**Background**

A rental firm lends floor-mounted six-axis industrial arms to workshops for handling, grinding and welding. The arms change site every few weeks, run several shifts a day, and are driven by operators who don't know them. A crashed or unset arm has to be working again the same day. The firm and its partners take 600 arms a year.

**Goals**

- Carry 20 kg at a reach of 1,895 mm, from the upright axis to the tool face. The load's centre may lie 100 mm off that face and 100 mm off the tool's axis.
- Return to a taught point within 0.1 mm.
- Reach 110 degrees a second about the upright axis, 145 at the shoulder, 120 at the elbow and 240 at each wrist axis.
- Turn 140 degrees each way on the foot, and tilt the tool 100 degrees each way.
- If control fails, the first three axes should still be caught at the ends of their travel, at full speed and full load.
- Hold still when power is cut, and keep position counts while the supply is off.
- Let a fitter reset any axis to zero with hand tools, and change any motor with the foot still anchored.

**Constraints**

- Mass: 230 kg at most. Foot: 450 mm wide at most, on four M16 anchors on a 340 mm square.
- Existing tools take M6 screws and a 6 mm pin on the 63 mm circle of ISO 9409-1, and centre on an 80 mm rim.
- Supply: 220 V, 5.6 kW, from a separate cabinet whose two cables end in size 16B heavy-duty hoods.
- Dry, dusty indoor sites, IP50. No explosive atmospheres, so no paint spraying.
- The maker is a machine builder. Its arms are assembled by hand, and it can't face the floor of a deep, narrow pocket flat.

**Design reasoning**

I number the axes J1 (upright) to J6 (tool). The reach sets the links: J2 lies 170 mm ahead of J1, the upper arm is 730, the forearm is 825 with its axis 100 above J3, and the wrist is 164. Stretched out, that is 170 + 730 + √(825² + 100²) + 164 = 1,895 mm.

**What 20 kg asks of each axis**

With the wrist tilted to bring it in line, the load's centre can lie 1.843 m from J2, so it asks 20 × 9.81 × 1.843 = 362 N m. I estimate the moving links at 76 kg with their centre 0.8 m out, which adds 596 N m. J2 therefore holds about 960 N m at full stretch. At J3 the load gives 20 × 9.81 × 1.113 = 218 N m, and an estimated 46 kg at 0.35 m adds 158, in all about 375.

With the wrist bent square, the load lies √(264² + 100²) = 282 mm from J4 and from J5. That is 55 N m, or about 59 with the wrist's own weight. J6 sees 20 × 9.81 × 0.1 = 20 N m.

J1 lifts nothing, but it swings an estimated 165 kg m². Its peak of 1,960 N m gives 12 rad/s² before the rotor's own inertia is counted, so full speed takes about 0.2 s.

**Where the motors go**

I could keep the J3 motor down at the shoulder and drive the elbow through a linkage. But that motor weighs 4 kg, and at 0.73 m it costs J2 only 29 N m. The linkage would add rods and bearings to wear in rental use, so the motor sits on J3.

The J6 motor could also move back to the elbow and drive through nested shafts. That brings 1.3 kg some 0.8 m nearer to J2, which saves about 10 N m there, but needs bevel gears and ties J6's motion to J5's. I put the motor inside the tilting wrist body instead.

A fork at the shoulder would support the upper arm on both sides. The reducers I choose have their own main bearings, so one side can be enough. The beam hangs about 190 mm off the arm's middle plane, and the twist from that is 66 × 9.81 × 0.19 = 123 N m. J1's peak can put nearly 1,960 N m across the J2 bearing, whose limit must be checked before release. The other side stays free for the J2 motor.

**Six drives**

J2 has a 3 kW motor of 10 N m and a 121:1 cycloidal reducer rated at 1,078 N m. After losses I rate the axis at 1,000 N m. J3 has 4 N m through 121:1, rated at 400.

A motor standing on J1's axis would block the way for the cables. It therefore stands 104 mm off, and a 24-tooth pinion drives an 80-tooth gear on a hollow 36.75:1 reducer, 122.5:1 in all. A steel tube with a 44 mm bore carries the cables through the middle. At peak torque the teeth carry 1,960 / 36.75 / 0.08 = 667 N, which is about 55 MPa at the pinion's roots (module 2, 18 mm of contact). Flank pressure governs: 190 × 2.5 × √(667 / (18 × 48) × 104 / 80) = 476 MPa, against 600 or more in handbooks for steel at 32 HRC. Steel bought that hard is enough, so the teeth are cut last and no quench moves them.

J4 is hollow too. Its 400 W motor lies beside it and drives an 80:1 strain-wave unit by a toothed belt over 45 and 55 teeth. That gives 80 N m after losses. J5 has the same motor, a 1:1 belt and 81:1, for 70 N m. J6 has 200 W and 50:1, for 21 N m. Both belts are the same 425 mm size, so a fitter carries one spare.

Motor speeds fit: J2 at 163 degrees a second runs at 163 × 121 / 6 = 3,290 rpm of its 4,000, and J4 at 273 runs at 4,450 of 6,000.

**Castings and smaller pieces**

The base is grey iron, since weight at the foot asks nothing of the motors. From J2's peak of 2,500 N m alone, two anchors share 2,500 / 0.34, or 3.7 kN each. The turret, upper arm, elbow housing, forearm and tilt body are A356 aluminium, hardened to T6.

A welded steel upper arm is the real alternative. At the same 12 mm wall it would weigh nearly three times as much. With a thin wall it could match the weight, but its hubs, stop fingers and bracket bosses would all be separate pieces to weld on before machining. At 600 a year, sand casting round a core gives them in one piece. It asks for draft, even walls, and stock on every face that is milled.

Lids and the J4 and J5 motor mounts are laser-cut sheet. Flanges and shafts are turned steel, with the seats that must run true cut in one set-up. The elbow cover and the wrist's cable guide justify moulds, as do the stop pads, at six an arm.

The forearm is held by six M8 screws at the bottom of 16 mm pockets. Their floors keep the drill's cone, so each screw gets a hard steel washer turned to the same cone.

**Cables that twist and wind**

Each motor's two cables run unbroken from the base, except J6's. All of them twist in the J1 tube. Those for J3 to J6 pass shoulder and elbow in two outside conduits, and those for J5 and J6 twist again in the J4 bore. At J5 a plain loop would be pinched in the fork. Two flat leads wind round a hub like a clock spring instead, and have a connector at each end, so a worn pair is changed alone. They are 1.8 mm thick, and where they wind on the hub they bend to about 24 mm radius, 13 thicknesses. Their life is still to be tested.

**Stops and zero**

Rubber pads meet flat faces 3 degrees past the ends of J1, J2 and J3. The screw heads lie 10 mm below the struck face, so a pad that takes 100 J must push back with 10 kN on average over that squeeze. I take 100 J as the limit until it is tested.

For zeroing, a 6 mm pin goes through matching holes at J1, J2, J3 and J5, and a 4 mm key fits notches at J4 and J6. The encoders' battery board has two cells and hangs on a hatch in the base.

**Building and servicing it**

The turret with its reducer is bolted down from inside the pedestal. The J1 and J2 drives, the upper arm, the finished elbow and the finished wrist follow. The J2 and J3 input gears come out on their motors' shafts, so the reducers stay in place. The J4 and J5 motors slide to tension their belts. The arm must be propped before a J2 or J3 motor comes off, because its brake leaves with it. For the same reason the tool and its load come off before a wrist motor does, or before a J4 or J5 belt is slackened.

**Check against the brief**

- 20 kg: J4, J5 and J6 meet it in torque, with 59 of 80, 59 of 70 and 20 of 21 N m. J2 (960 of 1,000) and J3 (375 of 400) rest on estimated link masses, so they are to be tested. These margins are thin.
- Reach: met, 1,895 mm.
- 0.1 mm return: to be tested. The J1 gears' 0.14 mm of backlash is 0.14 / 80 / 36.75 × 1,895 = 0.09 mm at the tool. The J1 reducer's lost motion, usually an arc minute, adds about 0.55 mm, so points must be approached from one side.
- Speeds: met, at 122, 163, 136, 273, 300 and 375 degrees a second, but not all together under load. With the load at its longest lever, J2 to J5 need their motors' short-term torque at these top figures, though not at the brief's speeds if my estimates hold. J4 then has 80 × 3,000 / 3,911 = 61 N m for its 59, and needs a larger motor if the wrist proves heavier. The controller also limits J2's and J3's acceleration to protect the J4 bearing, which is rated for 580 N m.
- Travel: met, 155 degrees each way on the foot and 115 at the tilt. J1's shock absorbers may take up to 15 degrees at each end.
- Stops at full speed: missed at J1, J2 and J3. J1 carries ½ × 165 × 2.13² = 374 J, and J2 about 520, against 100. J3 carries about 100, but its motor's peak of 1,020 N m, met by pads 122 mm out, adds 1,020 / 0.122 × 0.01 = 84 J over the squeeze. The controller must slow them before the limit, which is no help once control itself has failed. Before any arm goes out on hire, shock absorbers with a longer stroke must replace the pads at all three axes, on new stops that have room for them. They and the castings behind them must be shown to catch a full load at full speed with the motors still driving. The model still has the rubber pads at all three axes, not the shock absorbers or their new stops. J4 to J6 have no padded stops.
- Holding without power: to be tested. Every motor has a spring-applied brake, but those of J4 and J5 hold through their belts. J2's brake must be specified for over 960 / 121 = 7.9 N m, and J3's for over 3.1.
- Counts with the supply off: to be tested. Two cells keep them, and one can be changed at a time.
- Zeroing: met, with one pin size and one key. For J5 a wrist cover comes off first.
- Motor change on the anchors: met. J4 and J6 take longest: the J4 belt is fitted with the reducer and forearm off, and J6's leads come out through the far side of the fork.
- Working again the same day: not shown. Zeroing and the J4 and J6 motor changes have to be timed.
- Several shifts a day: open. The life of reducers, bearings and belts must be worked out from the duty before release.
- Mass: to be tested on the scales. I rate the arm at the full 230 kg.
- Foot and anchors: met, 408 mm wide, on the 340 mm square. The connector box stands out behind the foot.
- Tools: met, with seven M6 holes, the pin hole and the 80 mm rim. There is no 40 mm recess, so tools that centre there need an adapter.
- Supply: met only because the controller holds 6.5 kW of motors to 5.6. The two size 16B inlets are coded against swapping.
- IP50: to be tested. Nothing here is purged, so the arm stays out of spray booths.

design.py (build123d, millimetres) builds the pieces and their assembly, and ends with product, the parts list, where each made piece names the folder of its shop programs. Its other words: bodies: what moves as one, the first standing still; joins: how the copies of a body hold; joints: a tree, each at 0 in the pose drawn; couples: gears, screws, belts and cables; cables: drawn only; order: each copy with the way it comes from, and how far; show: about six seconds of the product at work; stands: false if it is held, hung or bolted down; mounted: what a wall, door or bench holds; in_place: wound, tied or threaded where it sits; yearly: how many are made in a year; spec: the ratings, loads, sizes and flows of such a product; drives: what moves each axis; tools: tool points with their payload; unit: two parts of one bought reducer or screw; tolerances: datums, sizes and fits that matter, by piece. Part 1 of 5:

FILE: design.py
"""Six-axis floor-mounted industrial arm: 20 kg payload, 1,895 mm reach, 230 kg."""

import math
from dataclasses import dataclass, replace
from functools import cache

from build123d import *


# ---------------------------------------------------------------- standard sizes and kinds of feature

PITCH = {3: 0.5, 4: 0.7, 5: 0.8, 6: 1, 8: 1.25, 10: 1.5, 12: 1.75, 16: 2}
TAP_DRILL = {3: 2.5, 4: 3.3, 5: 4.2, 6: 5, 8: 6.8, 10: 8.5, 12: 10.2, 16: 14}
CLEARANCE = {3: 3.4, 4: 4.5, 5: 5.5, 6: 6.6, 8: 9, 10: 11, 12: 13.5}
CAP_HEAD = {3: 5.5, 4: 7, 5: 8.5, 6: 10, 8: 13, 10: 16, 12: 18}  # ISO 4762
COUNTERBORE = {3: 6.5, 4: 8, 5: 9.5, 6: 11, 8: 14.5, 10: 18, 12: 20}
HEX_KEY = {3: 2.5, 4: 3, 5: 4, 6: 5, 8: 6, 10: 8, 12: 10}
SUNK_HEAD = 2.24  # ISO 10642, times the thread
KEYS = {14: (5, 3, 2.3), 19: (6, 3.5, 2.8), 22: (6, 3.5, 2.8)}  # DIN 6885 by shaft: width, depth in shaft, depth in hub
TAPER_PLUG = (10, 1, 8)  # DIN 906: thread, pitch, length
DRAFT = 1.2  # the castings' walls lean by so much from their partings
SLIP, WIDE_SLIP = 0.03, 0.08  # off the diameter of a pilot; of one over 50
CORED = 6  # a cored hole is so much smaller than its bore
FLOOR_STOCK = 2.5  # a cored floor stands so far over the land that is milled in it
EDGE_BREAK = 0.3  # the castings' cut edges and open holes are broken by so much, which isn't drawn
DOWEL_POSITION = 0.015  # the zone for the holes of two round dowels
DIAMOND_PRESS = 0.02  # a diamond pin's shank is p6, in a hole of H7
DIAMOND_LAND, DIAMOND_WAIST = 0.2, 0.7  # a diamond pin's two lands, and its width between the flanks, over its diameter
SETTING_PIN, SETTING_KEY = 6, 4  # they hold an axis at zero while its encoder is set
CLIP_WALL, CLIP_WIDTH = 2, 12  # DIN 3016
WAYS = {"+X": (1, 0, 0), "-X": (-1, 0, 0), "+Y": (0, 1, 0), "-Y": (0, -1, 0), "+Z": (0, 0, 1), "-Z": (0, 0, -1)}
ON_FLOOR = (Align.CENTER, Align.CENTER, Align.MIN)


def pilot_for(bore):
    return bore - (WIDE_SLIP if bore > 50 else SLIP)


def facing(way, x=0, y=0, z=0):
    """The plane through a point that looks along a way."""
    return Plane((x, y, z), x_dir=(0, 1, 0) if "X" in way else (1, 0, 0), z_dir=WAYS[way])


def behind(plane, at=0):
    """The plane that looks back, at a height over this one."""
    return Plane(plane.offset(at).origin, x_dir=plane.x_dir, z_dir=-plane.z_dir)


def polar(radius, angle):
    return radius * math.cos(math.radians(angle)), radius * math.sin(math.radians(angle))


def circle(count, diameter, start=0):
    return [polar(diameter / 2, start + 360 * k / count) for k in range(count)]


def corners(width, height):
    return [(i * width / 2, j * height / 2) for i, j in ((1, 1), (-1, 1), (-1, -1), (1, -1))]


def pair(spacing):
    return [(-spacing / 2, 0), (spacing / 2, 0)]


def chamfered(profile):
    """(diameter, height) points; a third number breaks that corner by so much."""
    points = []
    for k, (d, z, *size) in enumerate(profile):
        if not size:
            points.append((d, z))
        for other in (profile[k - 1], profile[(k + 1) % len(profile)]) if size else ():
            share = size[0] / math.hypot((other[0] - d) / 2, other[1] - z)
            points.append((d + (other[0] - d) * share, z + (other[1] - z) * share))
    return points


def turned(profile, plane=Plane.XY):
    """A closed profile of (diameter, height) revolved about the plane's normal."""
    with BuildPart() as part:
        with BuildSketch(Plane.XZ):
            Polygon(*[(d / 2, z) for d, z in chamfered(profile)], align=None)
        revolve(axis=Axis.Z)
    return plane.location * part.part


def rod(plane, diameter, start, end):
    return Solid.make_cylinder(diameter / 2, abs(end - start), plane.offset(min(start, end)))


def brick(xs, ys, zs):
    return Solid.make_box(*(abs(b - a) for a, b in (xs, ys, zs)), Plane(tuple(map(min, (xs, ys, zs)))))


def outline(*points):
    """A polygon; a third number rounds that corner."""
    with BuildSketch() as sketch:
        Polygon(*[p[:2] for p in points], align=None)
        for x, y, radius in (p for p in points if len(p) == 3):
            fillet(sketch.vertices().sort_by_distance((x, y, 0))[0], radius)
    face = sketch.face()
    return face if face.normal_at().Z > 0 else -face


def oblong(xs, ys, radius):
    return outline(*[(xs[i], ys[j], radius) for i, j in ((0, 0), (1, 0), (1, 1), (0, 1))])


def slot(start, end, width):
    """Along X, between the centres of its round ends."""
    with BuildSketch() as sketch:
        with Locations(((start + end) / 2, 0)):
            SlotCenterToCenter(end - start, width)
    return sketch.face()


def sector(radii, angles):
    with BuildSketch() as sketch:
        with BuildLine():
            for radius in radii:
                CenterArc((0, 0), radius, angles[0], angles[1] - angles[0])
            for angle in angles:
                Line(*[polar(radius, angle) for radius in radii])
        make_face()
    return sketch.face() if sketch.face().normal_at().Z > 0 else -sketch.face()


def inset(face, distance):
    shrunk = Face(face.outer_wire().offset_2d(-distance, kind=Kind.INTERSECTION))
    return shrunk if shrunk.normal_at().Z > 0 else -shrunk


def prism(face, plane, start, end):
    return Solid.extrude(plane.offset(start) * face, plane.z_dir * (end - start))


def drafted(face, plane, up, down=0, angle=DRAFT):
    """An outline that lies in a mould's parting, drawn to both sides with draft."""
    halves = [Solid.extrude_taper(side, plane.z_dir * height, angle) for side, height in ((plane * face, up), (-(plane * face), -down)) if height]
    return halves[0].fuse(*halves[1:]) if halves[1:] else halves[0]


def around(solid, plane, points):
    return [plane.location * Pos(*point) * solid for point in points]


@dataclass(frozen=True)
class Seat:
    """A machined round recess or bore with a lead-in; it goes into the face."""
    face: Plane
    d: float
    depth: float
    lead: float = 0.8

    @property
    def floor(self):
        return self.face.offset(-self.depth)

    def room(self):
        mouth = [(self.d + 2 * self.lead, 0), (self.d, -self.lead)] if self.lead else [(self.d, 0)]
        return turned([(0, 0), *mouth, (self.d, -self.depth), (0, -self.depth)], self.face)


@dataclass(frozen=True)
class Tapped:
    """Tapped holes; wall is the thickness that they go right through, if they do."""
    face: Plane
    points: list
    d: int
    thread: float
    wall: float = 0

    @property
    def drilled(self):
        return self.thread + 2 * PITCH[self.d]

    def rooms(self):
        if self.wall:
            return around(rod(Plane.XY, self.d, -self.wall, 0), self.face, self.points)
        core = TAP_DRILL[self.d]
        hole = turned([(0, 0), (self.d, 0), (self.d, -self.thread), (core, -self.thread), (core, -self.drilled), (0, -self.drilled - 0.18 * core)])
        return around(hole, self.face, self.points)

    def threads(self):
        ends = lambda point: [list(self.face.from_local_coords((*point, -z))) for z in (0, self.wall or self.thread)]
        return [{"male": False, "d": self.d, "pitch": PITCH[self.d], "from": a, "to": b} for a, b in map(ends, self.points)]


@dataclass(frozen=True)
class Screws:
    """A set of screws. The seat lies under their heads (level with sunk heads), grip above the tapped piece."""
    name: str
    seat: Plane
    points: list
    d: int
    length: int
    grip: float
    kind: str = "ISO4762"
    wall: float = 0
    lock: str = ""

    @property
    def tapped(self):
        return Tapped(self.seat.offset(-self.grip), self.points, self.d, self.length - self.grip + 1.6 * PITCH[self.d], self.wall)

    @property
    def places(self):
        return [self.seat.from_local_coords((*point, 0)) for point in self.points]

    def seen_from(self, plane):
        return replace(self, seat=Plane(plane.location.inverse() * self.seat.location))

    def passages(self, sunk=0):
        """Clearance holes, with counterbores so deep."""
        bore, head = CLEARANCE[self.d], SUNK_HEAD * self.d
        if self.kind == "ISO10642":
            mouth = [(0, 0), (head, 0), (bore, (bore - head) / 2)]
        else:
            mouth = [(0, sunk), (COUNTERBORE[self.d], sunk), (COUNTERBORE[self.d], 0), (bore, 0)] if sunk else [(0, 0), (bore, 0)]
        return around(turned([*mouth, (bore, -self.grip), (0, -self.grip)]), self.seat, self.points)

    def copies(self, link=Pos()):
        return [link * copy for copy in around(make_screw(self.kind, self.d, self.length), self.seat, self.points)]


@dataclass(frozen=True)
class Dowels:
    """ISO 2338 pins that stand half in the piece under the face, half in the one over it.

    A diamond pin only clocks what a pilot or a round pin locates. Its head stands over (1) or under (-1) the face, with the lands square to the radius.
    """
    name: str
    face: Plane
    points: list
    d: int
    length: int
    diamond: int = 0

    @property
    def reach(self):
        return self.length / 2 + 1

    def seen_from(self, plane):
        return replace(self, face=Plane(plane.location.inverse() * self.face.location))

    def rooms(self):
        return around(rod(Plane.XY, self.d, -self.reach, self.reach), self.face, self.points)

    def copies(self, link=Pos()):
        if self.diamond:
            pin = Rot(90 - 90 * self.diamond, 0, 0) * make_diamond_pin(self.d, self.length)
            return [link * self.face.location * Pos(x, y) * Rot(0, 0, math.degrees(math.atan2(y, x))) * pin for x, y in self.points]
        return [link * copy for copy in around(make_dowel(self.d, self.length), self.face.offset(-self.length / 2), self.points)]


@dataclass(frozen=True)
class Reamed:
    """H7 holes for a setting pin or a tool's pin; they reach so far into the face."""
    name: str
    face: Plane
    points: list
    reach: float
    d: int = SETTING_PIN

    def rooms(self):
        return around(rod(Plane.XY, self.d, -self.reach, 0), self.face, self.points)


@dataclass(frozen=True)
class Notch:
    """A zero mark that takes the setting key; it runs along the face's X."""
    face: Plane
    span: tuple
    depth: float

    def room(self):
        return prism(slot(*self.span, SETTING_KEY), self.face, -self.depth, 0)


@dataclass(frozen=True)
class Clips:
    """Cushioned P-clips, screwed to a land at these points; their eyes lie along its X, away from that axis or toward it. A sheet may lie under them."""
    name: str
    land: Plane
    points: list
    bore: int
    screw: int
    inward: bool = False
    sheet: float = 0

    @property
    def screws(self):
        return Screws(f"{self.name} screw", self.land.offset(CLIP_WALL), self.points, self.screw, (3 if self.sheet else 2) * self.screw, CLIP_WALL + self.sheet)

    @property
    def eye(self):
        return Vector(0, self.bore / 2 + CLIP_WALL + self.screw + 1, self.bore / 2 + CLIP_WALL)

    @property
    def places(self):
        return [self.land.location * Pos(x, y) * Rot(0, 0, 180 * ((y < 0) != self.inward)) for x, y in self.points]

    @property
    def eyes(self):
        return [(place * Pos(self.eye)).position for place in self.places]

    def bosses(self, d, height, stock=0, more=()):
        return around(turned([(0, stock), (d, stock), (d + 4, -height), (0, -height)]), self.land.offset(-self.sheet), [*self.points, *more])

    def copies(self, link=Pos()):
        return [link * place * make_clip(self.bore, self.screw, tuple(self.eye)) for place in self.places]


@dataclass(frozen=True)
class FaceSeal:
    """An O-ring in a shallow step, round a pilot or a bore; the flange that covers it squeezes it by a fifth."""
    name: str
    face: Plane
    bore: int
    cord: float

    @property
    def step(self):
        return Seat(self.face, self.bore + 2.8 * self.cord, 0.8 * self.cord, 0)

    def seat(self, depth):
        """The pilot's bore under the step, so deep below the face."""
        return Seat(self.step.floor, self.bore, depth - self.step.depth, 0.3)

    def groove(self):
        """In a flat face, the step has a wall inside the ring too."""
        return turned([(self.bore, 0), (self.step.d, 0), (self.step.d, -self.step.depth), (self.bore, -self.step.depth)], self.face)

    def copy(self, link=Pos()):
        return link * self.face.offset(-self.step.depth / 2).location * make_ring(self.bore, self.cord)


@dataclass(frozen=True)
class GreaseWay:
    """A drilled way into a reducer's chamber, shut by a flush taper plug."""
    face: Plane
    depth: float

    def room(self):
        d, pitch, length = TAPER_PLUG
        return turned([(0, 2), (d, 2), (d, -length - 2), (d - pitch, -length - 2), (d - pitch, -self.depth), (0, -self.depth - 0.3 * (d - pitch))], self.face)


@dataclass(frozen=True)
class Plug:
    """A keyed screw plug, and the diameter of its cable."""
    name: str
    rating: str
    d: int
    pitch: float
    thread: int
    length: int
    cable: float
    grams: int


@dataclass(frozen=True)
class Servo:
    """An AC servo motor with a brake and an absolute encoder; lengths run back from its flange."""
    name: str
    rating: str
    frame: int
    pilot: int
    holes: int
    screw: int
    flange: int
    shaft: int
    shaft_length: int
    stator: int
    brake: int
    cap: int
    grams: int
    plugs: tuple
    in_grease: bool = True  # its shaft stands in a reducer's grease, and has an oil seal

    @property
    def points(self):
        return circle(4, self.holes, 45)

    @property
    def length(self):
        return self.stator + self.brake + self.cap

    @property
    def pilot_height(self):
        return 5 if self.frame > 100 else 3

    @property
    def key_span(self):
        return self.shaft_length * 0.4, self.shaft_length - 1

    def screws(self, name, face, length, wall=0):
        return Screws(name, behind(face, -self.flange), self.points, self.screw, length, self.flange, wall=wall)


@dataclass(frozen=True)
class Pulley:
    """A pulley for a 5M belt, standing on its hub if it has one, which a neck may lengthen; its one flange lies next to the hub or at the far end."""
    teeth: int
    bore: int
    hub: int
    far_flange: bool
    neck: int = 0

    @property
    def pitch_d(self):
        return self.teeth * BELT_PITCH / math.pi

    @property
    def tip_d(self):
        return round(self.pitch_d - 2 * BELT_CORD, 2)

    @property
    def start(self):
        return -self.neck if self.hub else PULLEY_HUB

    @property
    def toothed(self):
        return (PULLEY_HUB, PULLEY_LENGTH - PULLEY_FLANGE) if self.far_flange else (PULLEY_HUB + PULLEY_FLANGE, PULLEY_LENGTH)


@dataclass(frozen=True)
class Bearing:
    """A ball bearing, sealed or open. Its inner ring is pressed on a k5 journal, and its outer ring floats in an H7 seat."""
    name: str
    number: int
    bore: int
    d: int
    width: int
    grams: int
    seals: str = "-2RS"

    @property
    def journal(self):
        return self.bore + 0.01

    @property
    def seat(self):
        return self.d + 0.02


def belt_centres(small, large):
    free = BELT_LENGTH - math.pi * (small.pitch_d + large.pitch_d) / 2
    return (free + math.sqrt(free ** 2 - 2 * (large.pitch_d - small.pitch_d) ** 2)) / 4


# ---------------------------------------------------------------- axes and pose

J2_AHEAD, J2_HEIGHT, UPPER_ARM, J4_OFFSET, FOREARM, WRIST = 170, 495, 730, 100, 825, 164
J2_POSE, J3_POSE, J5_POSE = 36, -21.5, -10  # back from upright; up from square; up from straight
J1_RANGE, J2_RANGE, J3_RANGE, J5_RANGE = (-155, 155), (-140, 65), (-75, 110), (-115, 115)
OVERRUN = 3  # padded stops lie so far past both ends of J1, J2 and J3
J1_ENDS, J2_ENDS, J3_ENDS = [(low - OVERRUN, high + OVERRUN) for low, high in (J1_RANGE, J2_RANGE, J3_RANGE)]

AT_ARM = Pos(-J2_AHEAD, 0, J2_HEIGHT) * Rot(0, J2_POSE, 0)
AT_ELBOW = AT_ARM * Pos(0, 0, UPPER_ARM) * Rot(0, J3_POSE, 0)
AT_FOREARM = AT_ELBOW * Pos(0, 0, J4_OFFSET)
AT_WRIST = AT_FOREARM * Pos(-FOREARM, 0, 0) * Rot(0, J5_POSE, 0)

# Each axis as a plane of the link that carries its drive, and of the link that is bolted to its output; heights count along it
J1 = Plane.XY
J2, J2_OUT = facing("-Y", -J2_AHEAD, 0, J2_HEIGHT), facing("-Y")
J3, J3_OUT = facing("-Y"), facing("-Y", z=UPPER_ARM)
J4, J4_OUT = facing("-X", z=J4_OFFSET), facing("-X")
J5, J5_OUT = facing("-Y", -FOREARM), facing("-Y")
J6 = facing("-X")

# ---------------------------------------------------------------- motors, gears and belts

# No power plug has the thread of an encoder plug, so that neither goes on the other's socket.
ELBOW_PLUG = Plug("Elbow plug", "6 poles, 250 V 30 A", 24, 1.5, 10, 76, 12.5, 110)
J3_PLUG = Plug("J3 plug", "6 poles, 250 V 20 A", 17, 1, 8, 34, 10.5, 40)
ROUND_PLUG = Plug("Round plug", "6 poles, 250 V 8 A", 12, 1, 7, 22, 7, 12)
ENCODER_ELBOW = Plug("Encoder elbow plug", "8 poles, 30 V 1.5 A", 20, 1.5, 10, 76, 6, 90)
ENCODER_PLUG = Plug("Encoder plug", "8 poles, 30 V 1.5 A", 8, 1, 6, 22, 6, 8)
SERVO_J1 = Servo("J1 servo", "1.5 kW 7.2 N m 2000 rpm, 3000 at most", 130, 110, 145, 8, 12, 22, 57, 118, 38, 34, 9600, (ELBOW_PLUG, ENCODER_ELBOW))
SERVO_J2 = Servo("J2 servo", "3 kW 10 N m 3000 rpm, 4000 at most", 130, 110, 145, 8, 12, 22, 57, 124, 36, 34, 11400, (ELBOW_PLUG, ENCODER_ELBOW))
SERVO_J3 = Servo("J3 servo", "1 kW 4 N m 2500 rpm, 3500 at most", 80, 70, 90, 6, 8, 19, 35, 105, 35, 26, 4000, (J3_PLUG, ENCODER_PLUG))
SERVO_400 = Servo("Wrist servo", "400 W 1.27 N m 3000 rpm, 6000 at most", 60, 50, 70, 5, 7, 14, 30, 78, 30, 24, 1800, (ROUND_PLUG, ENCODER_PLUG), in_grease=False)
SERVO_J6 = Servo("J6 servo", "200 W 0.64 N m 3000 rpm, 6000 at most", 60, 50, 70, 5, 7, 14, 30, 56, 28, 24, 1300, (ROUND_PLUG, ENCODER_PLUG))
SHAFT_SHOULDER = 6  # over a motor's flange
PLUG_BEND, PLUG_DROP, LEAD_SOCKET = 24, 50, 28
J1_RATIO, J2_RATIO, J3_RATIO, J4_RATIO, J5_RATIO, J6_RATIO = 36.75, 121, 121, 80, 81, 50

# Both J1 gears are hobbed last, in steel that comes hardened and tempered to 32 HRC, so that no quench moves their teeth
MODULE, PINION_TEETH, GEAR_TEETH, BACKLASH = 2, 24, 80, 0.07  # off each gear's teeth
GEAR_CENTRES = MODULE * (PINION_TEETH + GEAR_TEETH) / 2

BELT_PITCH, BELT_LENGTH, BELT_WIDTH, BELT_CORD, BELT_BACK = 5, 425, 8, 0.57, 1.7  # 425-5M-8
GROOVE_WIDTH, GROOVE_DEPTH = 3.2, 2.2
PULLEY_HUB, PULLEY_FLANGE, PULLEY_LENGTH, PULLEY_RIM = 8, 1.5, 20, 2.5
J4_DRIVER, J4_DRIVEN = Pulley(45, 14, 30, False), Pulley(55, 45, 61, True)
J5_DRIVER, J5_DRIVEN = Pulley(28, 14, 30, False, 6), Pulley(28, 14, 0, True)
BELT_MIDDLE = PULLEY_HUB + (PULLEY_LENGTH - PULLEY_HUB) / 2
SET_SCREW = 4

BEARING = Bearing("Bearing", 6813, 65, 85, 10, 130)
GEAR_BEARING = replace(BEARING, name="Gear bearing", seals=" open")  # J1's grease passes through it, from the cable tube to the gears
INPUT_BEARING, PILOT_BEARING = Bearing("Input bearing", 6002, 15, 32, 9, 30), Bearing("Pilot bearing", 6801, 12, 21, 5, 6)
BUSHING_WALL, BUSHING_FLANGE, BUSHING_LENGTH = 1.5, 3, 8
O_RING, O_RING_AT = 2, 7

# ---------------------------------------------------------------- base

BASE_PARTING, PLATE, PLATE_TOP, SOLE, SOLE_TOP = 20, 402, 27, 372, 7
PLATE_WAIST, PLATE_WAIST_R = 388, 1300  # its sides are hollow between the feet
FOOT_SQUARE, FOOT_R, FOOT_TOP = 308, 50, 32
ANCHORS, ANCHOR_D = corners(340, 340), 18  # for M16 anchor bolts
FLOOR_PINS, FLOOR_PIN_D = corners(300, 300), 12
PEDESTAL, PEDESTAL_TOP, PEDESTAL_WALL = [(172, PLATE_TOP), (135, 100), (124, 172)], 172, 22  # radius, height
DECK, FLOOR_OPENING = 138, 220  # underside of the pedestal's top, and the way to its bolts
DECK_LAND = Seat(behind(J1, DECK - FLOOR_STOCK), 168, FLOOR_STOCK, 0)
FLOOR_SEAT, FLOOR_SHEET = Seat(behind(J1), 262, 6, 0), 5
FLOOR_SCREWS = Screws("Floor cover screw", FLOOR_SEAT.floor.offset(FLOOR_SHEET), circle(6, 242), 5, 16, FLOOR_SHEET, "ISO10642")
BASE_RIBS, BASE_RIB, BASE_RIB_TOP = range(60, 360, 60), 16, 180  # angles, thickness, and the circle they leave free
BOX_BACK, BOX_HALF, BOX_TOP, BOX_WALL = 285, 73, 160, 12
BOX_MOUTH = (55, 35, 145)  # half width, bottom, top
POST, POST_CAP = ((134, 222), 238), ((150, 210), 252)  # from and to, top; the flanks lie flat on the J1 pads
J1_MARK = (143, 0)  # a pin through the turret's rim into the post
POST_MARK = Reamed("setting pin", J1.offset(POST[1]), [J1_MARK], 12)
HATCH_FACE, HATCH_X, HATCH_Z, HATCH_SIZE, HATCH_SHEET = 75, 218, 99, (106, 90), 2
HATCH = facing("+Y", HATCH_X, HATCH_FACE, HATCH_Z)
HATCH_LAND, HATCH_OPENING, HATCH_WALL = oblong((-54, 54), (-46, 46), 6.5), oblong((-40, 40), (-33.5, 33.5), 6.5), 18
HATCH_SCREWS = Screws("Hatch screw", HATCH.offset(HATCH_SHEET), corners(94, 78), 4, 8, HATCH_SHEET, "ISO7380")
BOARD_SIZE, BOARD_THICK, BOARD_HOLES, STANDOFF, STANDOFF_D = (72, 62), 1.6, corners(63, 53), 12, 4.2
BOARD_PLUG, CELLS, CELL_PEGS, CELL_PEG_D = (8, -24), [(-26, 13), (-26, -5)], [(2.75, 6), (49.25, -6)], 2.6  # two AA holders, by their plus ends
BOARD = behind(HATCH, HATCH_SHEET - STANDOFF)
BOARD_SCREWS = Screws("Board screw", BOARD.offset(BOARD_THICK), BOARD_HOLES, 3, 8, BOARD_THICK, "ISO7380")

PANEL, PANEL_SIZE, PANEL_SHEET = facing("+X", BOX_BACK, 0, 90), (138, 132), 4
PANEL_SCREWS = Screws("Panel screw", PANEL.offset(PANEL_SHEET), [(y, z) for y in (-62.5, 62.5) for z in (-56, 0, 56)], 5, 12, PANEL_SHEET, "ISO7380")
EARTH, EARTH_BOSS, EARTH_LAND, EARTH_LUG = facing("+Y", 225, -53, HATCH_Z), 18, 22, 0.8  # inside, opposite the hatch
EARTH_SCREW = Screws("Earth screw", EARTH.offset(EARTH_LUG), [(0, 0)], 5, 10, EARTH_LUG)
HARNESS_CLIP = Clips("Harness clip", facing("+Y", 196, -36, 115), [(0, 0)], 40, 5)
SOCKET_ROWS, SOCKET_CUTOUT, SOCKET_HOLES, SOCKET_FLANGE, SOCKET_DEPTH = (35, -35), (86, 35), corners(103, 32), 4, 20  # heavy connector housing, size 16B
SOCKET_SCREWS = Screws("Connector screw", PANEL.offset(PANEL_SHEET + SOCKET_FLANGE), [(y, z + row) for row in SOCKET_ROWS for y, z in SOCKET_HOLES], 4, 8,
                       SOCKET_FLANGE, wall=PANEL_SHEET)

# ---------------------------------------------------------------- J1: hollow cycloidal reducer, size 100C

J1_FLANGE_D, J1_FLANGE_FOOT, TURRET_FOOT, J1_OUTPUT_D = 250, 193, 212, 168
J1_FOOT_SEAT = Seat(J1.offset(PEDESTAL_TOP), 200, 4)
J1_PILOT = Seat(behind(J1, TURRET_FOOT), 200, 34)
J1_OUTPUT_BOLTS = Screws("J1 output bolt", behind(J1, DECK), circle(9, 140, 20), 12, 50, PEDESTAL_TOP - J1_FOOT_SEAT.depth - DECK)
J1_DOWEL = Dowels("J1 dowel", J1_FOOT_SEAT.floor, [(70, 0)], 10, 24, diamond=1)
J1_CASE_BOLTS = Screws("J1 case bolt", behind(J1, J1_FLANGE_FOOT), circle(16, 232, 11.25), 10, 40, TURRET_FOOT - J1_FLANGE_FOOT)
TUBE_D, TUBE_BORE, TUBE_COLLAR, TUBE_TOP, TUBE_PRESS = 50, 44, 54, 326, 0.07
J1_FOOT_SEAL = FaceSeal("J1 foot O-ring", J1_FOOT_SEAT.floor, 76, 1.5)
TUBE_SEAT = Seat(J1_FOOT_SEAL.step.floor, TUBE_D, J1_OUTPUT_BOLTS.grip - J1_FOOT_SEAL.step.depth)
INLET_ANGLE, INLET_HEIGHT, INLET_RISER, INLET_RISER_D = 80, 153, 33, 6  # grease goes in under the reducer
J1_INLET = GreaseWay(Plane((*polar(124.5, INLET_ANGLE), INLET_HEIGHT), z_dir=(*polar(1, INLET_ANGLE), 0)), 92)
GEAR_FOOT, GEAR_WIDTH, GEAR_BORE, GEAR_SPIGOT, GEAR_HUB = 274, 18, 58, 66, 24
GEAR_SCREWS = Screws("Centre gear screw", J1.offset(GEAR_FOOT + 11), circle(6, 90), 6, 20, 11)
J1_BEARING_SEAT = Seat(behind(J1, GEAR_FOOT + GEAR_HUB), GEAR_BEARING.seat, GEAR_BEARING.width + 1)  # 1 of end play
J1_BOSS_LAND = Seat(J1_BEARING_SEAT.face.offset(FLOOR_STOCK), 116, FLOOR_STOCK, 0)
J1_RELIEF = Seat(J1_BEARING_SEAT.floor, 78, 2, 0)
J1_SEAL_SEAT = Seat(J1_RELIEF.floor, 68, 8, 0.5)
J1_PASSAGE = Seat(J1_SEAL_SEAT.floor, 54, 18, 0)
J1_MOTOR_PAD, J1_MOTOR_STOCK = 330, 5.5
J1_MOTOR = facing("-Z", 0, GEAR_CENTRES, J1_MOTOR_PAD)
J1_MOTOR_SEAL = FaceSeal("J1 motor O-ring", behind(J1_MOTOR), SERVO_J1.pilot, 1.5)
J1_MOTOR_SEAT = J1_MOTOR_SEAL.seat(SERVO_J1.pilot_height + 1)
PINION_WELL = Seat(J1_MOTOR_SEAT.floor, 58, 59, 0)
J1_MOTOR_BOLTS = SERVO_J1.screws("J1 motor bolt", J1_MOTOR, 25)
PINION_LENGTH, PINION_WIDTH, PINION_HUB, WASHER_D, WASHER_THICK = 52, 22, 36, 32, 4
PINION_PHASE = 180 / PINION_TEETH
PINION_SCREW = Screws("Pinion screw", J1_MOTOR.offset(SHAFT_SHOULDER + PINION_LENGTH + WASHER_THICK), [(0, 0)], 6, 16, WASHER_THICK, "ISO10642")

# ---------------------------------------------------------------- turret

RIM_D, RIM_FOOT, RIM_TOP, DRUM_D, DRUM_TOP = 304, 262, 283, 264, 344
DRUM_LOW = 325  # its top behind the web, round the J1 motor
CHAMBER_ROOF = 307  # over the J1 gears; it keeps the holes of the motor's bolts blind
J1_VENT = GreaseWay(Plane((*polar(DRUM_D / 2 - 0.2, 22), 298), z_dir=(*polar(1, 22), 0)), 22)
LUGS, LUG_SIZE, LUG_HEIGHT, LUG_REACH = pair(164), 23, 283, 160
LUG_HOLES = [Tapped(facing(way, 0, y, LUG_HEIGHT), LUGS, 10, 18) for way, y in (("-Y", -LUG_REACH), ("+Y", LUG_REACH))]
RING_D, RING_FACE, RING_BACK, WEB_FRONT, WEB_BACK = 262, 38, -40, 35, 20
J1_MOTOR_LAND = oblong((-91.5, 120), (WEB_FRONT + 2 - GEAR_CENTRES, 110), 31.5)
WEB = [(-284, 431), (-251, 372), (-204, 328), (-118, 316), (-40, 316), (-40, 430), (-90, 470)]
TOWER_X, TOWER_TOP, TOWER_WALL = (-50, 103), 428, 9
LID, LID_SIZE, LID_SHEET, LID_OPENING = facing("+Z", 59, 0, 432), (80, 54), 4, (70, 38)
LID_SCREWS = Screws("Lid screw", LID.offset(LID_SHEET), corners(70, 44), 4, 10, LID_SHEET, "ISO7380")
# The glands of J1 and J2 leave room for a spanner round each nut: those for power on the lid, those for signals on the tower's back
POWER_GLAND, SIGNAL_GLAND, GLAND_PITCH, GLAND_LAND = 20, 12, 1.5, 22
TOWER_BACK, TOWER_BACK_WALL = facing("+X", TOWER_X[1] - 1, 10, 380), 9
POWER_GLANDS, SIGNAL_GLANDS = [(23, 0), (-17, 0)], [(0, 16), (0, -16)]
DRUM_HOLE = Tapped(J1.offset(DRUM_TOP + 0.6), [polar(119, -38)], 6, 8)
MARK_LUG = (667, 20)  # top, and its back along J2
MARK_RELIEF = oblong((-30, 30), (RING_D / 2 + 1, RING_D / 2 + 60), 10.5)
J2_MARK = (0, 145)  # a pin through the lug into the upper arm's finger
MARK_HOLE = Reamed("setting pin", J2.offset(RING_FACE), [J2_MARK], 20)
GLAND_THREAD, GLAND_HOLE, GLAND_HEIGHT, LOCKNUT, CONDUIT_D = 50, 50.5, 22, 6, 44  # M50 x 1.5
TOWER_GLAND = Seat(facing("-Y", 4, -RING_FACE, 384), GLAND_HOLE, RING_FACE - WEB_FRONT + TOWER_WALL, 0)
TOWER_PAD_HOLES = Tapped(facing("-Y", 72, -WEB_FRONT, 381), [(0, 24), (0, -24)], 5, 8, TOWER_WALL + 1)
RIM_MARK = Reamed("setting pin", behind(J1, RIM_FOOT - 2), [J1_MARK], RIM_TOP - RIM_FOOT + 6)

# ---------------------------------------------------------------- stops: rubber pads of 90 Shore A, which meet their faces flat

# A pad takes 100 J: with the rated load at full reach, J3 at its top speed, J1 at 60 and J2 at 70 degrees a second.
# The controller ramps each axis down to less than that before its limit, and the brakes close if an axis leaves that ramp.
# The upper arm's fingers bear 44 kN (J2) and 28 kN (J3) without yielding: more than a full pad's 16 kN and the drive's peak torque together.
PAD_SIZE, PAD_THICK, PAD_HOLES, STOP_EDGE = (40, 28), 16, pair(20), 2
PAD_GRIP, PAD_SLEEVE_D, PAD_BORE, PAD_FLOOR, PAD_POCKET = 3, 7, 6.8, 3.3, 10.5  # the screws seat on steel sleeves, their heads 10 below the pad's face
PAD_SCREWS = Screws("Pad screw", Plane.XY.offset(PAD_GRIP), PAD_HOLES, 5, 10, PAD_GRIP, "ISO7380")
J1_STOP, J1_STOP_SIZE, J1_PAD_HEIGHT = facing("+Z", -163, 0, 219), (64, 36, 48), 236
STOP_HEAD, STOP_HEAD_R, STOP_HEAD_ANGLES, STOP_HEAD_PLAY = (20, 9), 137, (166, 194), 0.3  # an arc, so wide and thick, that lies dowelled in the rim
J1_STOP_DOWELS = Dowels("J1 stop dowel", J1.offset(J1_STOP.origin.Z + J1_STOP_SIZE[2]), [polar(STOP_HEAD_R, angle) for angle in STOP_HEAD_ANGLES], 10, 16)
J1_STOP_BOLTS = Screws("J1 stop bolt", behind(J1_STOP, 13), [(22, 9), (22, -9)], 8, 50, J1_STOP_SIZE[2] - 13, wall=18)
J1_PADS = [facing(way, -173, y * J1_STOP_SIZE[1] / 2, J1_PAD_HEIGHT) for way, y in (("-Y", -1), ("+Y", 1))]

J2_FINGER = ((-14, 34), (124, 170), 44)  # on the upper arm: x, z and tip along J2
J2_BUTTRESS, J2_WEB = (88, 138, 68), (88, 60)  # along J2 from and to, half width; the web's face, and its end in the hub
J2_STOP_SIZE, J2_STOP_R, J2_STOP_FOOT, POCKET_EDGE, POCKET_PLAY = (50, 28, 62), 140, 10, 6.5, 0.1  # the foot stands in a pocket
J2_STOPS = [Plane(J2.location * Rot(0, 0, -end) * Pos(x + side * (PAD_THICK + J2_STOP_SIZE[0] / 2), J2_STOP_R, RING_FACE - J2_STOP_FOOT) * Rot(0, 0, 90 - 90 * side))
            for end, x, side in zip(J2_ENDS, J2_FINGER[0], (-1, 1))]  # the second, behind the arm
J2_STOP_LAND = oblong((-29, 33), (-18, 18), 5)
BUTTRESS = [(-70, 421), (13, 421), (13, 456), (-10, 507), (-70, 507)]  # it ties the second stop's land to ring and tower
J2_STOP_POCKET = oblong(*[(-size / 2 - POCKET_PLAY, size / 2 + POCKET_PLAY) for size in J2_STOP_SIZE[:2]], POCKET_EDGE)
J2_STOP_BOLTS = Screws("J2 stop bolt", Plane.XY.offset(50), [(-7, 0), (13, 0)], 10, 70, 50)
J2_PAD = Plane(Pos(-J2_STOP_SIZE[0] / 2, 0, J2_STOP_FOOT + 26) * Rot(0, -90, 0))

J3_STOP_R, J3_PAD_Y = 122, -66
J3_FINGER = ((-5, 21), (UPPER_ARM - J3_STOP_R - 22, UPPER_ARM - J3_STOP_R + 21), 50)
J3_BUTTRESS, J3_WEB = (84, 128, 56), (98, UPPER_ARM - 40)
J3_PADS = [Plane((x, J3_PAD_Y, UPPER_ARM - J3_STOP_R), x_dir=(0, 0, 1), z_dir=(side, 0, 0)) for x, side in zip(J3_FINGER[0], (-1, 1))]
J3_PAD_HOLES = Tapped(J3_PADS[0], PAD_HOLES, PAD_SCREWS.d, 0, J3_FINGER[0][1] - J3_FINGER[0][0])
J3_LUGS = [[(90, 0), (146, 0), (140, 32), (81, 30)], [(82, 0), (142, 0), (142, 10), (96, 36), (66, 26)]]  # on the elbow: out from J3, and back from the struck face
J3_MARK = (sum(J3_FINGER[0]) / 2, -J3_STOP_R)  # a pin through a lug under the elbow into the finger
FINGER_MARKS = [Reamed("setting pin", behind(axis, finger[2]), [(x, -z)], 12)
                for axis, finger, (x, z) in ((J2_OUT, J2_FINGER, J2_MARK), (J3_OUT, J3_FINGER, J3_MARK))]

# ---------------------------------------------------------------- J2: cycloidal reducer, size 110E

J2_RECESS = Seat(J2.offset(RING_FACE), 246, 24, 0)
J2_PILOT = Seat(J2_RECESS.floor, 190, 18)
J2_FLANGE, J2_BODY_D, J2_BODY_END = 20, 204, 79
J2_BODY_PLUGS = [(50, 127), (50, 204)]  # along J2, and their angles
J2_CASE_BOLTS = Screws("J2 case bolt", J2_RECESS.floor.offset(J2_FLANGE), circle(12, 226), 10, 40, J2_FLANGE)
J2_MOTOR = Plane(J2.offset(RING_BACK).origin, x_dir=(-1, 0, 0), z_dir=J2.z_dir)
J2_MOTOR_SEAL = FaceSeal("J2 motor O-ring", behind(J2_MOTOR), SERVO_J2.pilot, 1.5)
J2_MOTOR_SEAT = J2_MOTOR_SEAL.seat(26)
J2_VENT = GreaseWay(facing("+Y", -J2_AHEAD, -RING_BACK, J2_HEIGHT + 72), 30)
J2_MOTOR_BOLTS = SERVO_J2.screws("J2 motor bolt", J2_MOTOR, 25)
J2_GEAR_SCREW = Screws("J2 gear screw", J2_MOTOR.offset(SERVO_J2.shaft_length + 40), [(0, 0)], 6, 50, 40)

# ---------------------------------------------------------------- upper arm

BOW_R, BOW_APEX, BOW_CROWN = 1030, (-233, 335), [(0, 0), (60, 1.9), (120, 5.7)]  # the outer face: y and z of its crest, and how it falls to each side
INNER_FACE = [(-100, 0), (-150, 335), (-89, UPPER_ARM)]
FLANK = [(97, 25), (70, 400), (72.5, 700)]  # half width along the arm
ARM_EDGE, ARM_WALL = 24, 12
SHOULDER_D, SHOULDER_BORE, SHOULDER_FACE, SHOULDER_FLOOR = 204, 189, 84, 108
HUB_D, HUB_BORE, HUB_FACE, HUB_FLOOR = 160, 146, 96, 113
HUB_FLARE = 2  # both bores open by this angle toward their thin rims
THROAT = Plane((0, -177, UPPER_ARM - HUB_BORE / 2 - 2)).rotated((-12, 0, 0))  # a trough in the outer wall leaves the upper conduit 50 of room
THROAT_SIZE, THROAT_LENGTH, THROAT_LIP = (76, 36), 130, 4
J2_HUB_SEAT = Seat(behind(J2_OUT, SHOULDER_FACE), 176, 3)
J3_HUB_SEAT = Seat(behind(J3_OUT, HUB_FACE), 140, 3)
HUB_SEALS = [FaceSeal(f"{axis} hub O-ring", seat.floor, 48, 1.5) for axis, seat in (("J2", J2_HUB_SEAT), ("J3", J3_HUB_SEAT))]
J2_HUB_FLOOR = Seat(J2_OUT.offset(SHOULDER_FLOOR + FLOOR_STOCK), 160, FLOOR_STOCK, 0)
J3_HUB_FLOOR = Seat(J3_OUT.offset(HUB_FLOOR + FLOOR_STOCK), 134, FLOOR_STOCK, 0)
HUB_PLATE, HUB_PLATE_ANGLE = 5, 45  # three steel sectors in each hub spread the bolts' load over the casting
HUB_PLATE_SKIM = 0.5  # their undersides and the heads' seats are milled so deep and stay bare, so that no paint is clamped
J2_PLATES, J2_PLATE_RADII, J2_PLATE_HOLES = (90, 210, 330), (22, 78), [(48, 0), (66, -17), (66, 0), (66, 17)]  # holes by radius and angle
J3_PLATES, J3_PLATE_RADII, J3_PLATE_HOLES = (48, 168, 288), (30, 65), [(52, -15.5), (52, 15.5)]
J2_HUB_WALL, J3_HUB_WALL = SHOULDER_FLOOR - SHOULDER_FACE - J2_HUB_SEAT.depth, HUB_FLOOR - HUB_FACE - J3_HUB_SEAT.depth
J2_HUB_BOLTS = Screws("J2 hub bolt", J2_HUB_FLOOR.floor.offset(HUB_PLATE), [polar(r, a + k) for a in J2_PLATES for r, k in J2_PLATE_HOLES], 10, 40,
                      J2_HUB_WALL + HUB_PLATE)
J3_HUB_BOLTS = Screws("J3 hub bolt", J3_HUB_FLOOR.floor.offset(HUB_PLATE), [polar(r, a + k) for a in J3_PLATES for r, k in J3_PLATE_HOLES], 12, 40,
                      J3_HUB_WALL + HUB_PLATE)
ARM_EARTH = Plane(J2_HUB_FLOOR.floor.location * Rot(0, 0, 30) * Pos(46, 0))  # behind the conduit
ARM_EARTH_SCREW = replace(EARTH_SCREW, name="Arm earth screw", seat=ARM_EARTH.offset(EARTH_LUG))
J2_DOWEL = Dowels("J2 dowel", J2_HUB_SEAT.floor, [polar(66, 210)], 10, 24, diamond=1)
J3_DOWEL = Dowels("J3 dowel", J3_HUB_SEAT.floor, [polar(52, 252)], 8, 18, diamond=1)
GREASE_PORTS = [Tapped(seat.floor, [(0, 0)], 10, wall, wall) for seat, wall in ((J2_HUB_FLOOR, J2_HUB_WALL), (J3_HUB_FLOOR, J3_HUB_WALL))]
BRACKET_SIZE, BRACKET_WAIST, BRACKET_NOTCH, BRACKET_HOLES = (76, 34), 16, 26, pair(50)
BRACKETS = [(145, 239, (227, 219)), (574, 218, (203, 209))]  # place along the arm, top, floors of the two notches
BRACKET_TAPS = [Tapped(facing("-Y", 0, -top, z), BRACKET_HOLES, 6, 10) for z, top, _ in BRACKETS]
TIE_HOLES, TIE_HOLE_D, TIE_HOLE_SPAN = [(x, z) for z in (109, 644) for x in (-20, 20)], 5, (84, 150, 210)  # through both walls, for the ties that hold the conduits

# ---------------------------------------------------------------- J3: cycloidal reducer, size 40E; elbow housing

ELBOW_HALF, ELBOW_WALL, ELBOW_FRONT, ELBOW_BACK, ELBOW_TOP, ELBOW_CHAMFER = 62, 11, -215, -10, 226, 25
ELBOW, ELBOW_EDGE = [(ELBOW_FRONT - 1, 7), (-80, -62), (ELBOW_BACK, -40), (ELBOW_BACK, 205), (-32, ELBOW_TOP + 1), (ELBOW_FRONT - 1, ELBOW_TOP + 1)], 5
BARREL_D = 196
J3_RECESS = Seat(J3.offset(ELBOW_HALF), 192, 17, 0)
J3_RELIEF = Seat(J3_RECESS.face.offset(22), J3_RECESS.d, J3_RECESS.depth + 22, 0)
BARREL_COLLAR_D, BARREL_COLLAR_SLOPE = J3_RECESS.d + 2 * ELBOW_WALL, (28, 37)  # inside, the barrel widens to a full wall round the recess
J3_PILOT = Seat(J3_RECESS.floor, 150, 15)
J3_FLANGE, J3_BODY_D, J3_BODY_END, J3_BODY_PLUGS = 19, 160, 95, [(78, 160)]
J3_CASE_BOLTS = Screws("J3 case bolt", J3_RECESS.floor.offset(J3_FLANGE), circle(16, 175), 8, 35, J3_FLANGE)
J3_MOTOR = Plane(J3.offset(8).origin, x_dir=(-1, 0, 1), z_dir=J3.z_dir)
J3_MOTOR_LAND = Seat(behind(J3_MOTOR, -FLOOR_STOCK), 116, FLOOR_STOCK, 0)
J3_MOTOR_SEAL = FaceSeal("J3 motor O-ring", behind(J3_MOTOR), SERVO_J3.pilot, 1)
J3_MOTOR_SEAT = J3_MOTOR_SEAL.seat(19)
J3_VENT = GreaseWay(J3_MOTOR_SEAL.face.shift_origin(J3_MOTOR.from_local_coords((-49, 0, 0))), 22)  # under the cover
J3_MOTOR_BOLTS = SERVO_J3.screws("J3 motor bolt", J3_MOTOR, 18)
J3_GEAR_SCREW = Screws("J3 gear screw", J3_MOTOR.offset(SERVO_J3.shaft_length + 30), [(0, 0)], 6, 40, 30)
BAY_FACE, BAY_LIP = 112, 11  # the motor bay on the far side
BAY_FRONT, BAY_BACK, BAY_TOP, BAY_STEP = -210, -15, 192, (-146, 66)
COVER_TOP, COVER_WALL, COVER_SLOPE, COVER_DRAFT = 190, 3.5, ((-146, 190), (-210, 136)), 2
COVER_CORNER, COVER_COVE = 2, 1  # radii: inside the cover's corners, and round its screws' seats
COVER, COVER_CIRCLE = facing("+Y", y=BAY_FACE), 179
COVER_POINTS = [(-150, 184), (-60, 184), (-23, 130), *(polar(COVER_CIRCLE / 2, a) for a in (40, -25, -85, -131, -154)), (-175, 74)]
COVER_SCREWS = Screws("Elbow cover screw", COVER.offset(4), [(x, -z) for x, z in COVER_POINTS], 4, 12, 4, lock=" with nylon patch")
FLUTE_D, FLUTES = 13, [*COVER_SCREWS.points, polar(COVER_CIRCLE / 2, 110)]
NECK_D, NECK_END, NECK_ROOT = 155, 247, 198
TOP_BOSSES, TOP_BOSS_SIZE, TOP_BOSS_TOP = (-146, -74), (32, 100), 237
TOP_TAPS = Tapped(facing("+Z", z=TOP_BOSS_TOP), [(x, y) for x in TOP_BOSSES for y in (-34, 34)], 8, 12)
NECK_BOSS = Tapped(facing("-X", -243, 0, 186), [(0, 0)], 6, 10)
NECK_PAD = Tapped(facing("-Y", -218, -82, J4_OFFSET), [(0, -30)], 6, 10)
NECK_RIB = Tapped(facing("-Y", -183, -66, J4_OFFSET), [(0, 30)], 5, 8)
ELBOW_STOP = Tapped(facing("-Y", -114, -82, 11), [(0, 0)], 6, 10)
ELBOW_MARK = Reamed("setting pin", J3_RECESS.floor, [J3_MARK], ELBOW_HALF - J3_RECESS.depth + 2)
PORT, PORT_D, PORT_BORE, PORT_PLATE = facing("-Y", -80, -73, 165), 90, 68, 7
PORT_SCREWS = Screws("Conduit plate screw", PORT.offset(PORT_PLATE), circle(4, 80), 3, 12, PORT_PLATE, "ISO10642")
REAR, REAR_OPENING, REAR_SIZE, REAR_SHEET = facing("+X", ELBOW_BACK + 2, 0, 157), (64, 54), (88, 76), 2  # a hand hole to the J4 plugs
REAR_SCREWS = Screws("Rear cover screw", REAR.offset(REAR_SHEET), corners(76, 64), 4, 8, REAR_SHEET, "ISO7380")

# ---------------------------------------------------------------- J4: hollow strain-wave unit, size 32

J4_RECESS = Seat(J4.offset(NECK_END), 143, 15, 0)
J4_PILOT = Seat(J4_RECESS.floor, 116, 28)
J4_FLANGE, J4_OUTPUT_D, J4_OUTPUT_END, J4_SHAFT_BORE = 14, 104, 262, 36
J4_CASE_BOLTS = Screws("J4 case screw", J4_RECESS.floor.offset(J4_FLANGE), circle(12, 132, 15), 5, 25, J4_FLANGE)
J4_MOTOR_X, J4_BELT_ANGLE = 162, 16

J4_MOTOR_Y, J4_MOTOR_RISE = polar(belt_centres(J4_DRIVER, J4_DRIVEN), J4_BELT_ANGLE)
J4_MOTOR = Plane((-J4_MOTOR_X, J4_MOTOR_Y, J4_OFFSET + J4_MOTOR_RISE), x_dir=(0, -1, 0), z_dir=J4.z_dir)
J4_PULLEY_AT = 10  # over the motor's flange
MOTOR_SHEET, ANGLE_HALF, ANGLE_HEEL, ANGLE_FOOT = 5, 33, 53, (52, 24)  # foot: length, half width
J4_MOTOR_SCREWS = SERVO_400.screws("J4 motor screw", J4_MOTOR, 12, MOTOR_SHEET)
# The bracket hangs under the bay's roof, and slides 4 each way along the belt in the roof's slots.
J4_BRACKET = Plane(J4_MOTOR.location * Rot(0, 0, 90))
J4_PLAY, ROOF, LARGE_WASHER = 4, 11, (18, 6.4, 1.6)  # ISO 7093
J4_SLOTS = Plane(J4_MOTOR.origin + Vector(32, 0, ANGLE_HEEL + ROOF), x_dir=(0, 1, 0), z_dir=(0, 0, 1))
J4_BRACKET_SCREWS = Screws("J4 bracket screw", J4_SLOTS.offset(LARGE_WASHER[2]), [(0, 10), (0, -10)], 6, 20, ROOF + LARGE_WASHER[2], wall=MOTOR_SHEET)
J4_SLOT, ROOF_LAND = slot(-J4_PLAY, J4_PLAY, CLEARANCE[J4_BRACKET_SCREWS.d]), oblong((-18, 18), (-23, 23), 10.5)
# Two pins in the roof run in milled slots of the bracket's foot, and keep the motor parallel to J4 within 0.1 degrees.
J4_GUIDE_HOLES = Reamed("guide pin", J4_SLOTS, pair(24), ROOF)
J4_GUIDES = Dowels("J4 guide pin", J4_SLOTS.offset(-(ROOF + MOTOR_SHEET) / 2), J4_GUIDE_HOLES.points, J4_GUIDE_HOLES.d, ROOF + MOTOR_SHEET)
J4_GUIDE_SLOT, J4_FOOT = slot(-J4_PLAY, J4_PLAY, J4_GUIDES.d + 0.04), Plane(J4_BRACKET.location.inverse() * J4_SLOTS.offset(-ROOF).location)
BRACKET_LAND_AT, BRACKET_LAND = facing("+Y", J4_SLOTS.origin.X, BAY_FACE, J4_SLOTS.origin.Z - ROOF), oblong((-48, 42), (0, 24), 10.5)
BRACKET_LAND_DEPTH, BELT_RELIEF = BAY_FACE - ELBOW_HALF + ELBOW_WALL + 1, 201.5
J4_MARKS = [Notch(face, (68, 82), 3) for face in (J4_RECESS.face, behind(J4_OUT, NECK_END + 1))]  # in the neck and the forearm's collar
J4_DISC_SEAT = Seat(behind(J4_OUT, 248), 143, 30)
J4_DISC, J4_SPIGOT = 16, 68
J4_DISC_SCREWS = Screws("J4 flange screw", J4_OUT.offset(J4_OUTPUT_END + 9), circle(8, 84, 22.5), 6, 20, 9)
POCKET_D, POCKET_DEPTH, POCKET_FLOOR, FOREARM_WASHER = 16, 48, J4_OUT.offset(299), (15.6, 8.4, 4)  # outside, bore, and top over the floor's rim
POCKET_POINT = POCKET_D / 2 / math.tan(math.radians(118 / 2))  # the floor keeps the drill's point, and the washer is turned to it
FOREARM_BOLTS = Screws("Forearm bolt", POCKET_FLOOR.offset(FOREARM_WASHER[2]), circle(6, 128, 18), 8, 40, 25, wall=J4_DISC)
J4_DOWEL = Dowels("J4 dowel", J4_OUT.offset(J4_OUTPUT_END + J4_DISC), [polar(62, 48)], 6, 16, diamond=1)
SLEEVE_D, SLEEVE_BORE, SLEEVE_END, SLEEVE_COLLAR, SLEEVE_PLAY = 33, 27, 166, (56, 4), 0.2
SLEEVE_SCREWS = Screws("Sleeve screw", J4_DOWEL.face.offset(SLEEVE_COLLAR[1]), circle(3, 46), 3, 10, SLEEVE_COLLAR[1], "ISO7380")

# ---------------------------------------------------------------- forearm and fork

COLLAR_D, COLLAR_START, TUBE_WALL = 156, 248, 10
COLLAR = [(308, COLLAR_D / 2), (338, 61)]  # distance from J3, radius: the collar's round shoulder
TUBE = [(352, 52.5), (378, 48.5), (585, 42), (660, 56)]
FORK_HALF, FORK_R, FORK_TAIL, FORK_TAIL_R, FORK_GAP, FORK_THROAT = 96, 72, 141, 62, 45, 98
CHEEK_WALL, CHEEK_FLOOR, FORK_CORE = 14, 57, 73
FORK_EDGE, WRIST_COVER_RIM, WRIST_COVER_SHEET, WRIST_COVER_EDGE = 5, 5.5, 2, 10
WRIST_COVER_POINTS = [(-FORK_R + WRIST_COVER_EDGE, 0), (FORK_TAIL + FORK_TAIL_R - WRIST_COVER_EDGE, 0),
                      *((x, side * (r - WRIST_COVER_EDGE)) for x, r in ((0, FORK_R), (FORK_TAIL, FORK_TAIL_R)) for side in (1, -1))]
CHEEKS = [J5.offset(FORK_HALF), behind(J5, -FORK_HALF)]
WRIST_COVER_SCREWS = [Screws(f"{side} cover screw", cheek.offset(WRIST_COVER_SHEET), WRIST_COVER_POINTS, 3, 8, WRIST_COVER_SHEET, "ISO10642")
                      for side, cheek in zip(("Near", "Far"), CHEEKS)]
FORK_BRACKET = Tapped(facing("-Z", -FOREARM + FORK_TAIL, 0, -71), [(y, x) for x, y in BRACKET_HOLES], 6, 8)

J5_MARK = (-60, 21)  # a pin through the near cheek into the tilt body
FORK_MARK = Reamed("setting pin", CHEEKS[0], [J5_MARK], FORK_HALF - FORK_GAP + 3)
FAR_FLOOR = 55
LEAD_CLIPS = Clips("Lead clip", behind(J5, -FAR_FLOOR), [(101, 25), (101, -25)], 7, 4)  # for the J5 motor's cables

# ---------------------------------------------------------------- J5: hat-type strain-wave unit, size 25

# The unit is sold without input bearings: 34 long, an outer ring of 110 with 12 holes on 102, a circular spline of 85 with 16 M4 on 77, a keyed bore of 14.
# The flexspline is held with the outer ring; the circular spline is the output. Heights count from the fork's middle.
J5_CASE_D, J5_SPLINE_D, J5_SPLINE_BORE, J5_CAM_D, J5_CAM_BORE = 110, 85, 66, 62, 14
J5_SPLINE_FACE, J5_BACK, J5_CAM = 47, 81, (49, 68)
J5_PILOT = Seat(J5.offset(CHEEK_FLOOR + FLOOR_STOCK), J5_CASE_D, FLOOR_STOCK, 0.5)
J5_PASSAGE = Seat(J5_PILOT.floor, 90, 13, 0)
J5_CAP, J5_CAP_D, J5_CAP_BOSS, J5_CAP_BORE, J5_CAP_WELL = 3, 113, (42, 58), 28, (52, 2)  # its well takes the pulley's edge
J5_CAP_SEAT = Seat(behind(Plane.XY, -2), J5_CASE_D, 2, 0)  # it sits on the outer ring
J5_CASE_BOLTS = Screws("J5 case screw", J5.offset(J5_BACK + J5_CAP), circle(12, 102, 15), 4, 35, J5_BACK + J5_CAP - CHEEK_FLOOR, wall=J5_PASSAGE.depth)
J5_SPLINE_SCREWS = Screws("J5 spline screw", behind(J5_OUT, J5_SPLINE_FACE - 2.6), circle(16, 77, 11.25), 4, 10, 2.6)
# Both mounting faces of the unit have a groove inside their screws, whose O-rings keep its grease from the belt and the fork's gap
J5_CAP_SEAL = FaceSeal("J5 cap O-ring", J5.offset(J5_BACK), 90, 1.5)
J5_OUTPUT_SEAL = FaceSeal("J5 output O-ring", behind(J5_OUT, J5_SPLINE_FACE), 68, 1)
# The input shaft runs in the cap, next to the belt, and in the output plate; each of their shoulders leaves it some end play.
J5_COLLAR, J5_END_PLAY, PILOT_SHOULDER = (18.5, 2.5), 0.1, 19
INPUT_BEARING_AT, PILOT_BEARING_AT = J5_CAM[1] + J5_COLLAR[1], J5_CAM[0] - PILOT_BEARING.width
INPUT_BEARING_SEAT = Seat(behind(Plane.XY, INPUT_BEARING_AT - J5_BACK), INPUT_BEARING.seat, INPUT_BEARING.width + J5_END_PLAY, 0.5)
J5_PLAY, J5_PULLEY_AT, J5_WINDOW, J5_MOTOR_LAND = 2, 18, (68, 66), 88
J5_INPUT = J5.offset(CHEEK_FLOOR)
SHORT_KEY, J5_KEYS = 10, (56, CHEEK_FLOOR + J5_PULLEY_AT + J5_DRIVEN.start + 0.5)  # in the wave generator and in the pulley
J5_MOTOR_X = belt_centres(J5_DRIVER, J5_DRIVEN)
J5_MOTOR = Plane(J5.from_local_coords((J5_MOTOR_X, 0, CHEEK_FLOOR)), x_dir=(-1, 0, 0), z_dir=J5.z_dir)
J5_MOTOR_SCREWS = SERVO_400.screws("J5 motor screw", J5_MOTOR, 12, MOTOR_SHEET)
J5_PLATE_SCREWS = Screws("J5 plate screw", J5_MOTOR.offset(MOTOR_SHEET), [(x, z) for x in (7, 27) for z in (-38.5, 38.5)], 4, 12, MOTOR_SHEET)
J5_BEARING_SEAT = Seat(behind(J5, -60), BEARING.seat, 16)  # bored right through, in line with the reducer's seat

# ---------------------------------------------------------------- tilt body and J6: strain-wave unit, size 17

TILT_HALF, TILT_R, TILT_TAIL, TILT_FRONT, TILT_EDGE, TILT_ROOM = 43, 57, 28, 96, 8, (32, 42)
J5_OUTPUT_SEAT = Seat(J5_OUT.offset(TILT_HALF), 88, 3, 0.5)
J5_PLATE_FACE, J5_PLATE = TILT_HALF - J5_OUTPUT_SEAT.depth, 9  # the output plate, with its spigot
J5_DOWELS = Dowels("J5 dowel", J5_OUTPUT_SEAT.floor, pair(56), 6, 10)  # they carry the torque
J5_SLIP_HOLES = replace(J5_DOWELS, d=J5_DOWELS.d + 0.01)  # 6 F7: they are pressed into the plate, and slip into the tilt body
CLAMP_RING, CLAMP_LAND = (46, 20, 2), Seat(behind(J5_OUT, TILT_ROOM[0]), 47, 3.5, 0)  # a steel ring under the screws' heads
J5_OUTPUT_SCREWS = Screws("J5 output screw", CLAMP_LAND.floor.offset(CLAMP_RING[2]), circle(8, 34, 22.5), 6, 14,
                          J5_PLATE_FACE - TILT_ROOM[0] - CLAMP_LAND.depth + CLAMP_RING[2], wall=J5_PLATE)
TILT_MARK = Reamed("setting pin", J5_OUTPUT_SEAT.face, [J5_MARK], 8)
TRUNNION_SEAT = Seat(behind(J5_OUT, -TILT_HALF), 48, 12)
TRUNNION_BORE, TRUNNION_LENGTH, TRUNNION_COLLAR = 36, 19, (70, 2.5)  # the bearing is pressed on up to the collar
J5_BEARING = behind(J5, TRUNNION_COLLAR[1] - TRUNNION_LENGTH - TILT_HALF + BEARING.width)
TRUNNION_SCREWS = Screws("Trunnion screw", TRUNNION_SEAT.face.offset(TRUNNION_LENGTH), circle(6, 56), 4, 25, TRUNNION_LENGTH, wall=12)

# The J6 motor's two flat leads are clamped in grooves of the trunnion's hub, and wind round it like a clock spring in a smooth guide
LEAD_HUB, LEAD_HUB_BORE, LEAD_HUB_END = 47, 30, 44
FLAT_LEAD, LEAD_END, LEAD_PITCH = 1.8, 5, 11  # thickness, diameter of the sleeved ends, and growth of radius a turn
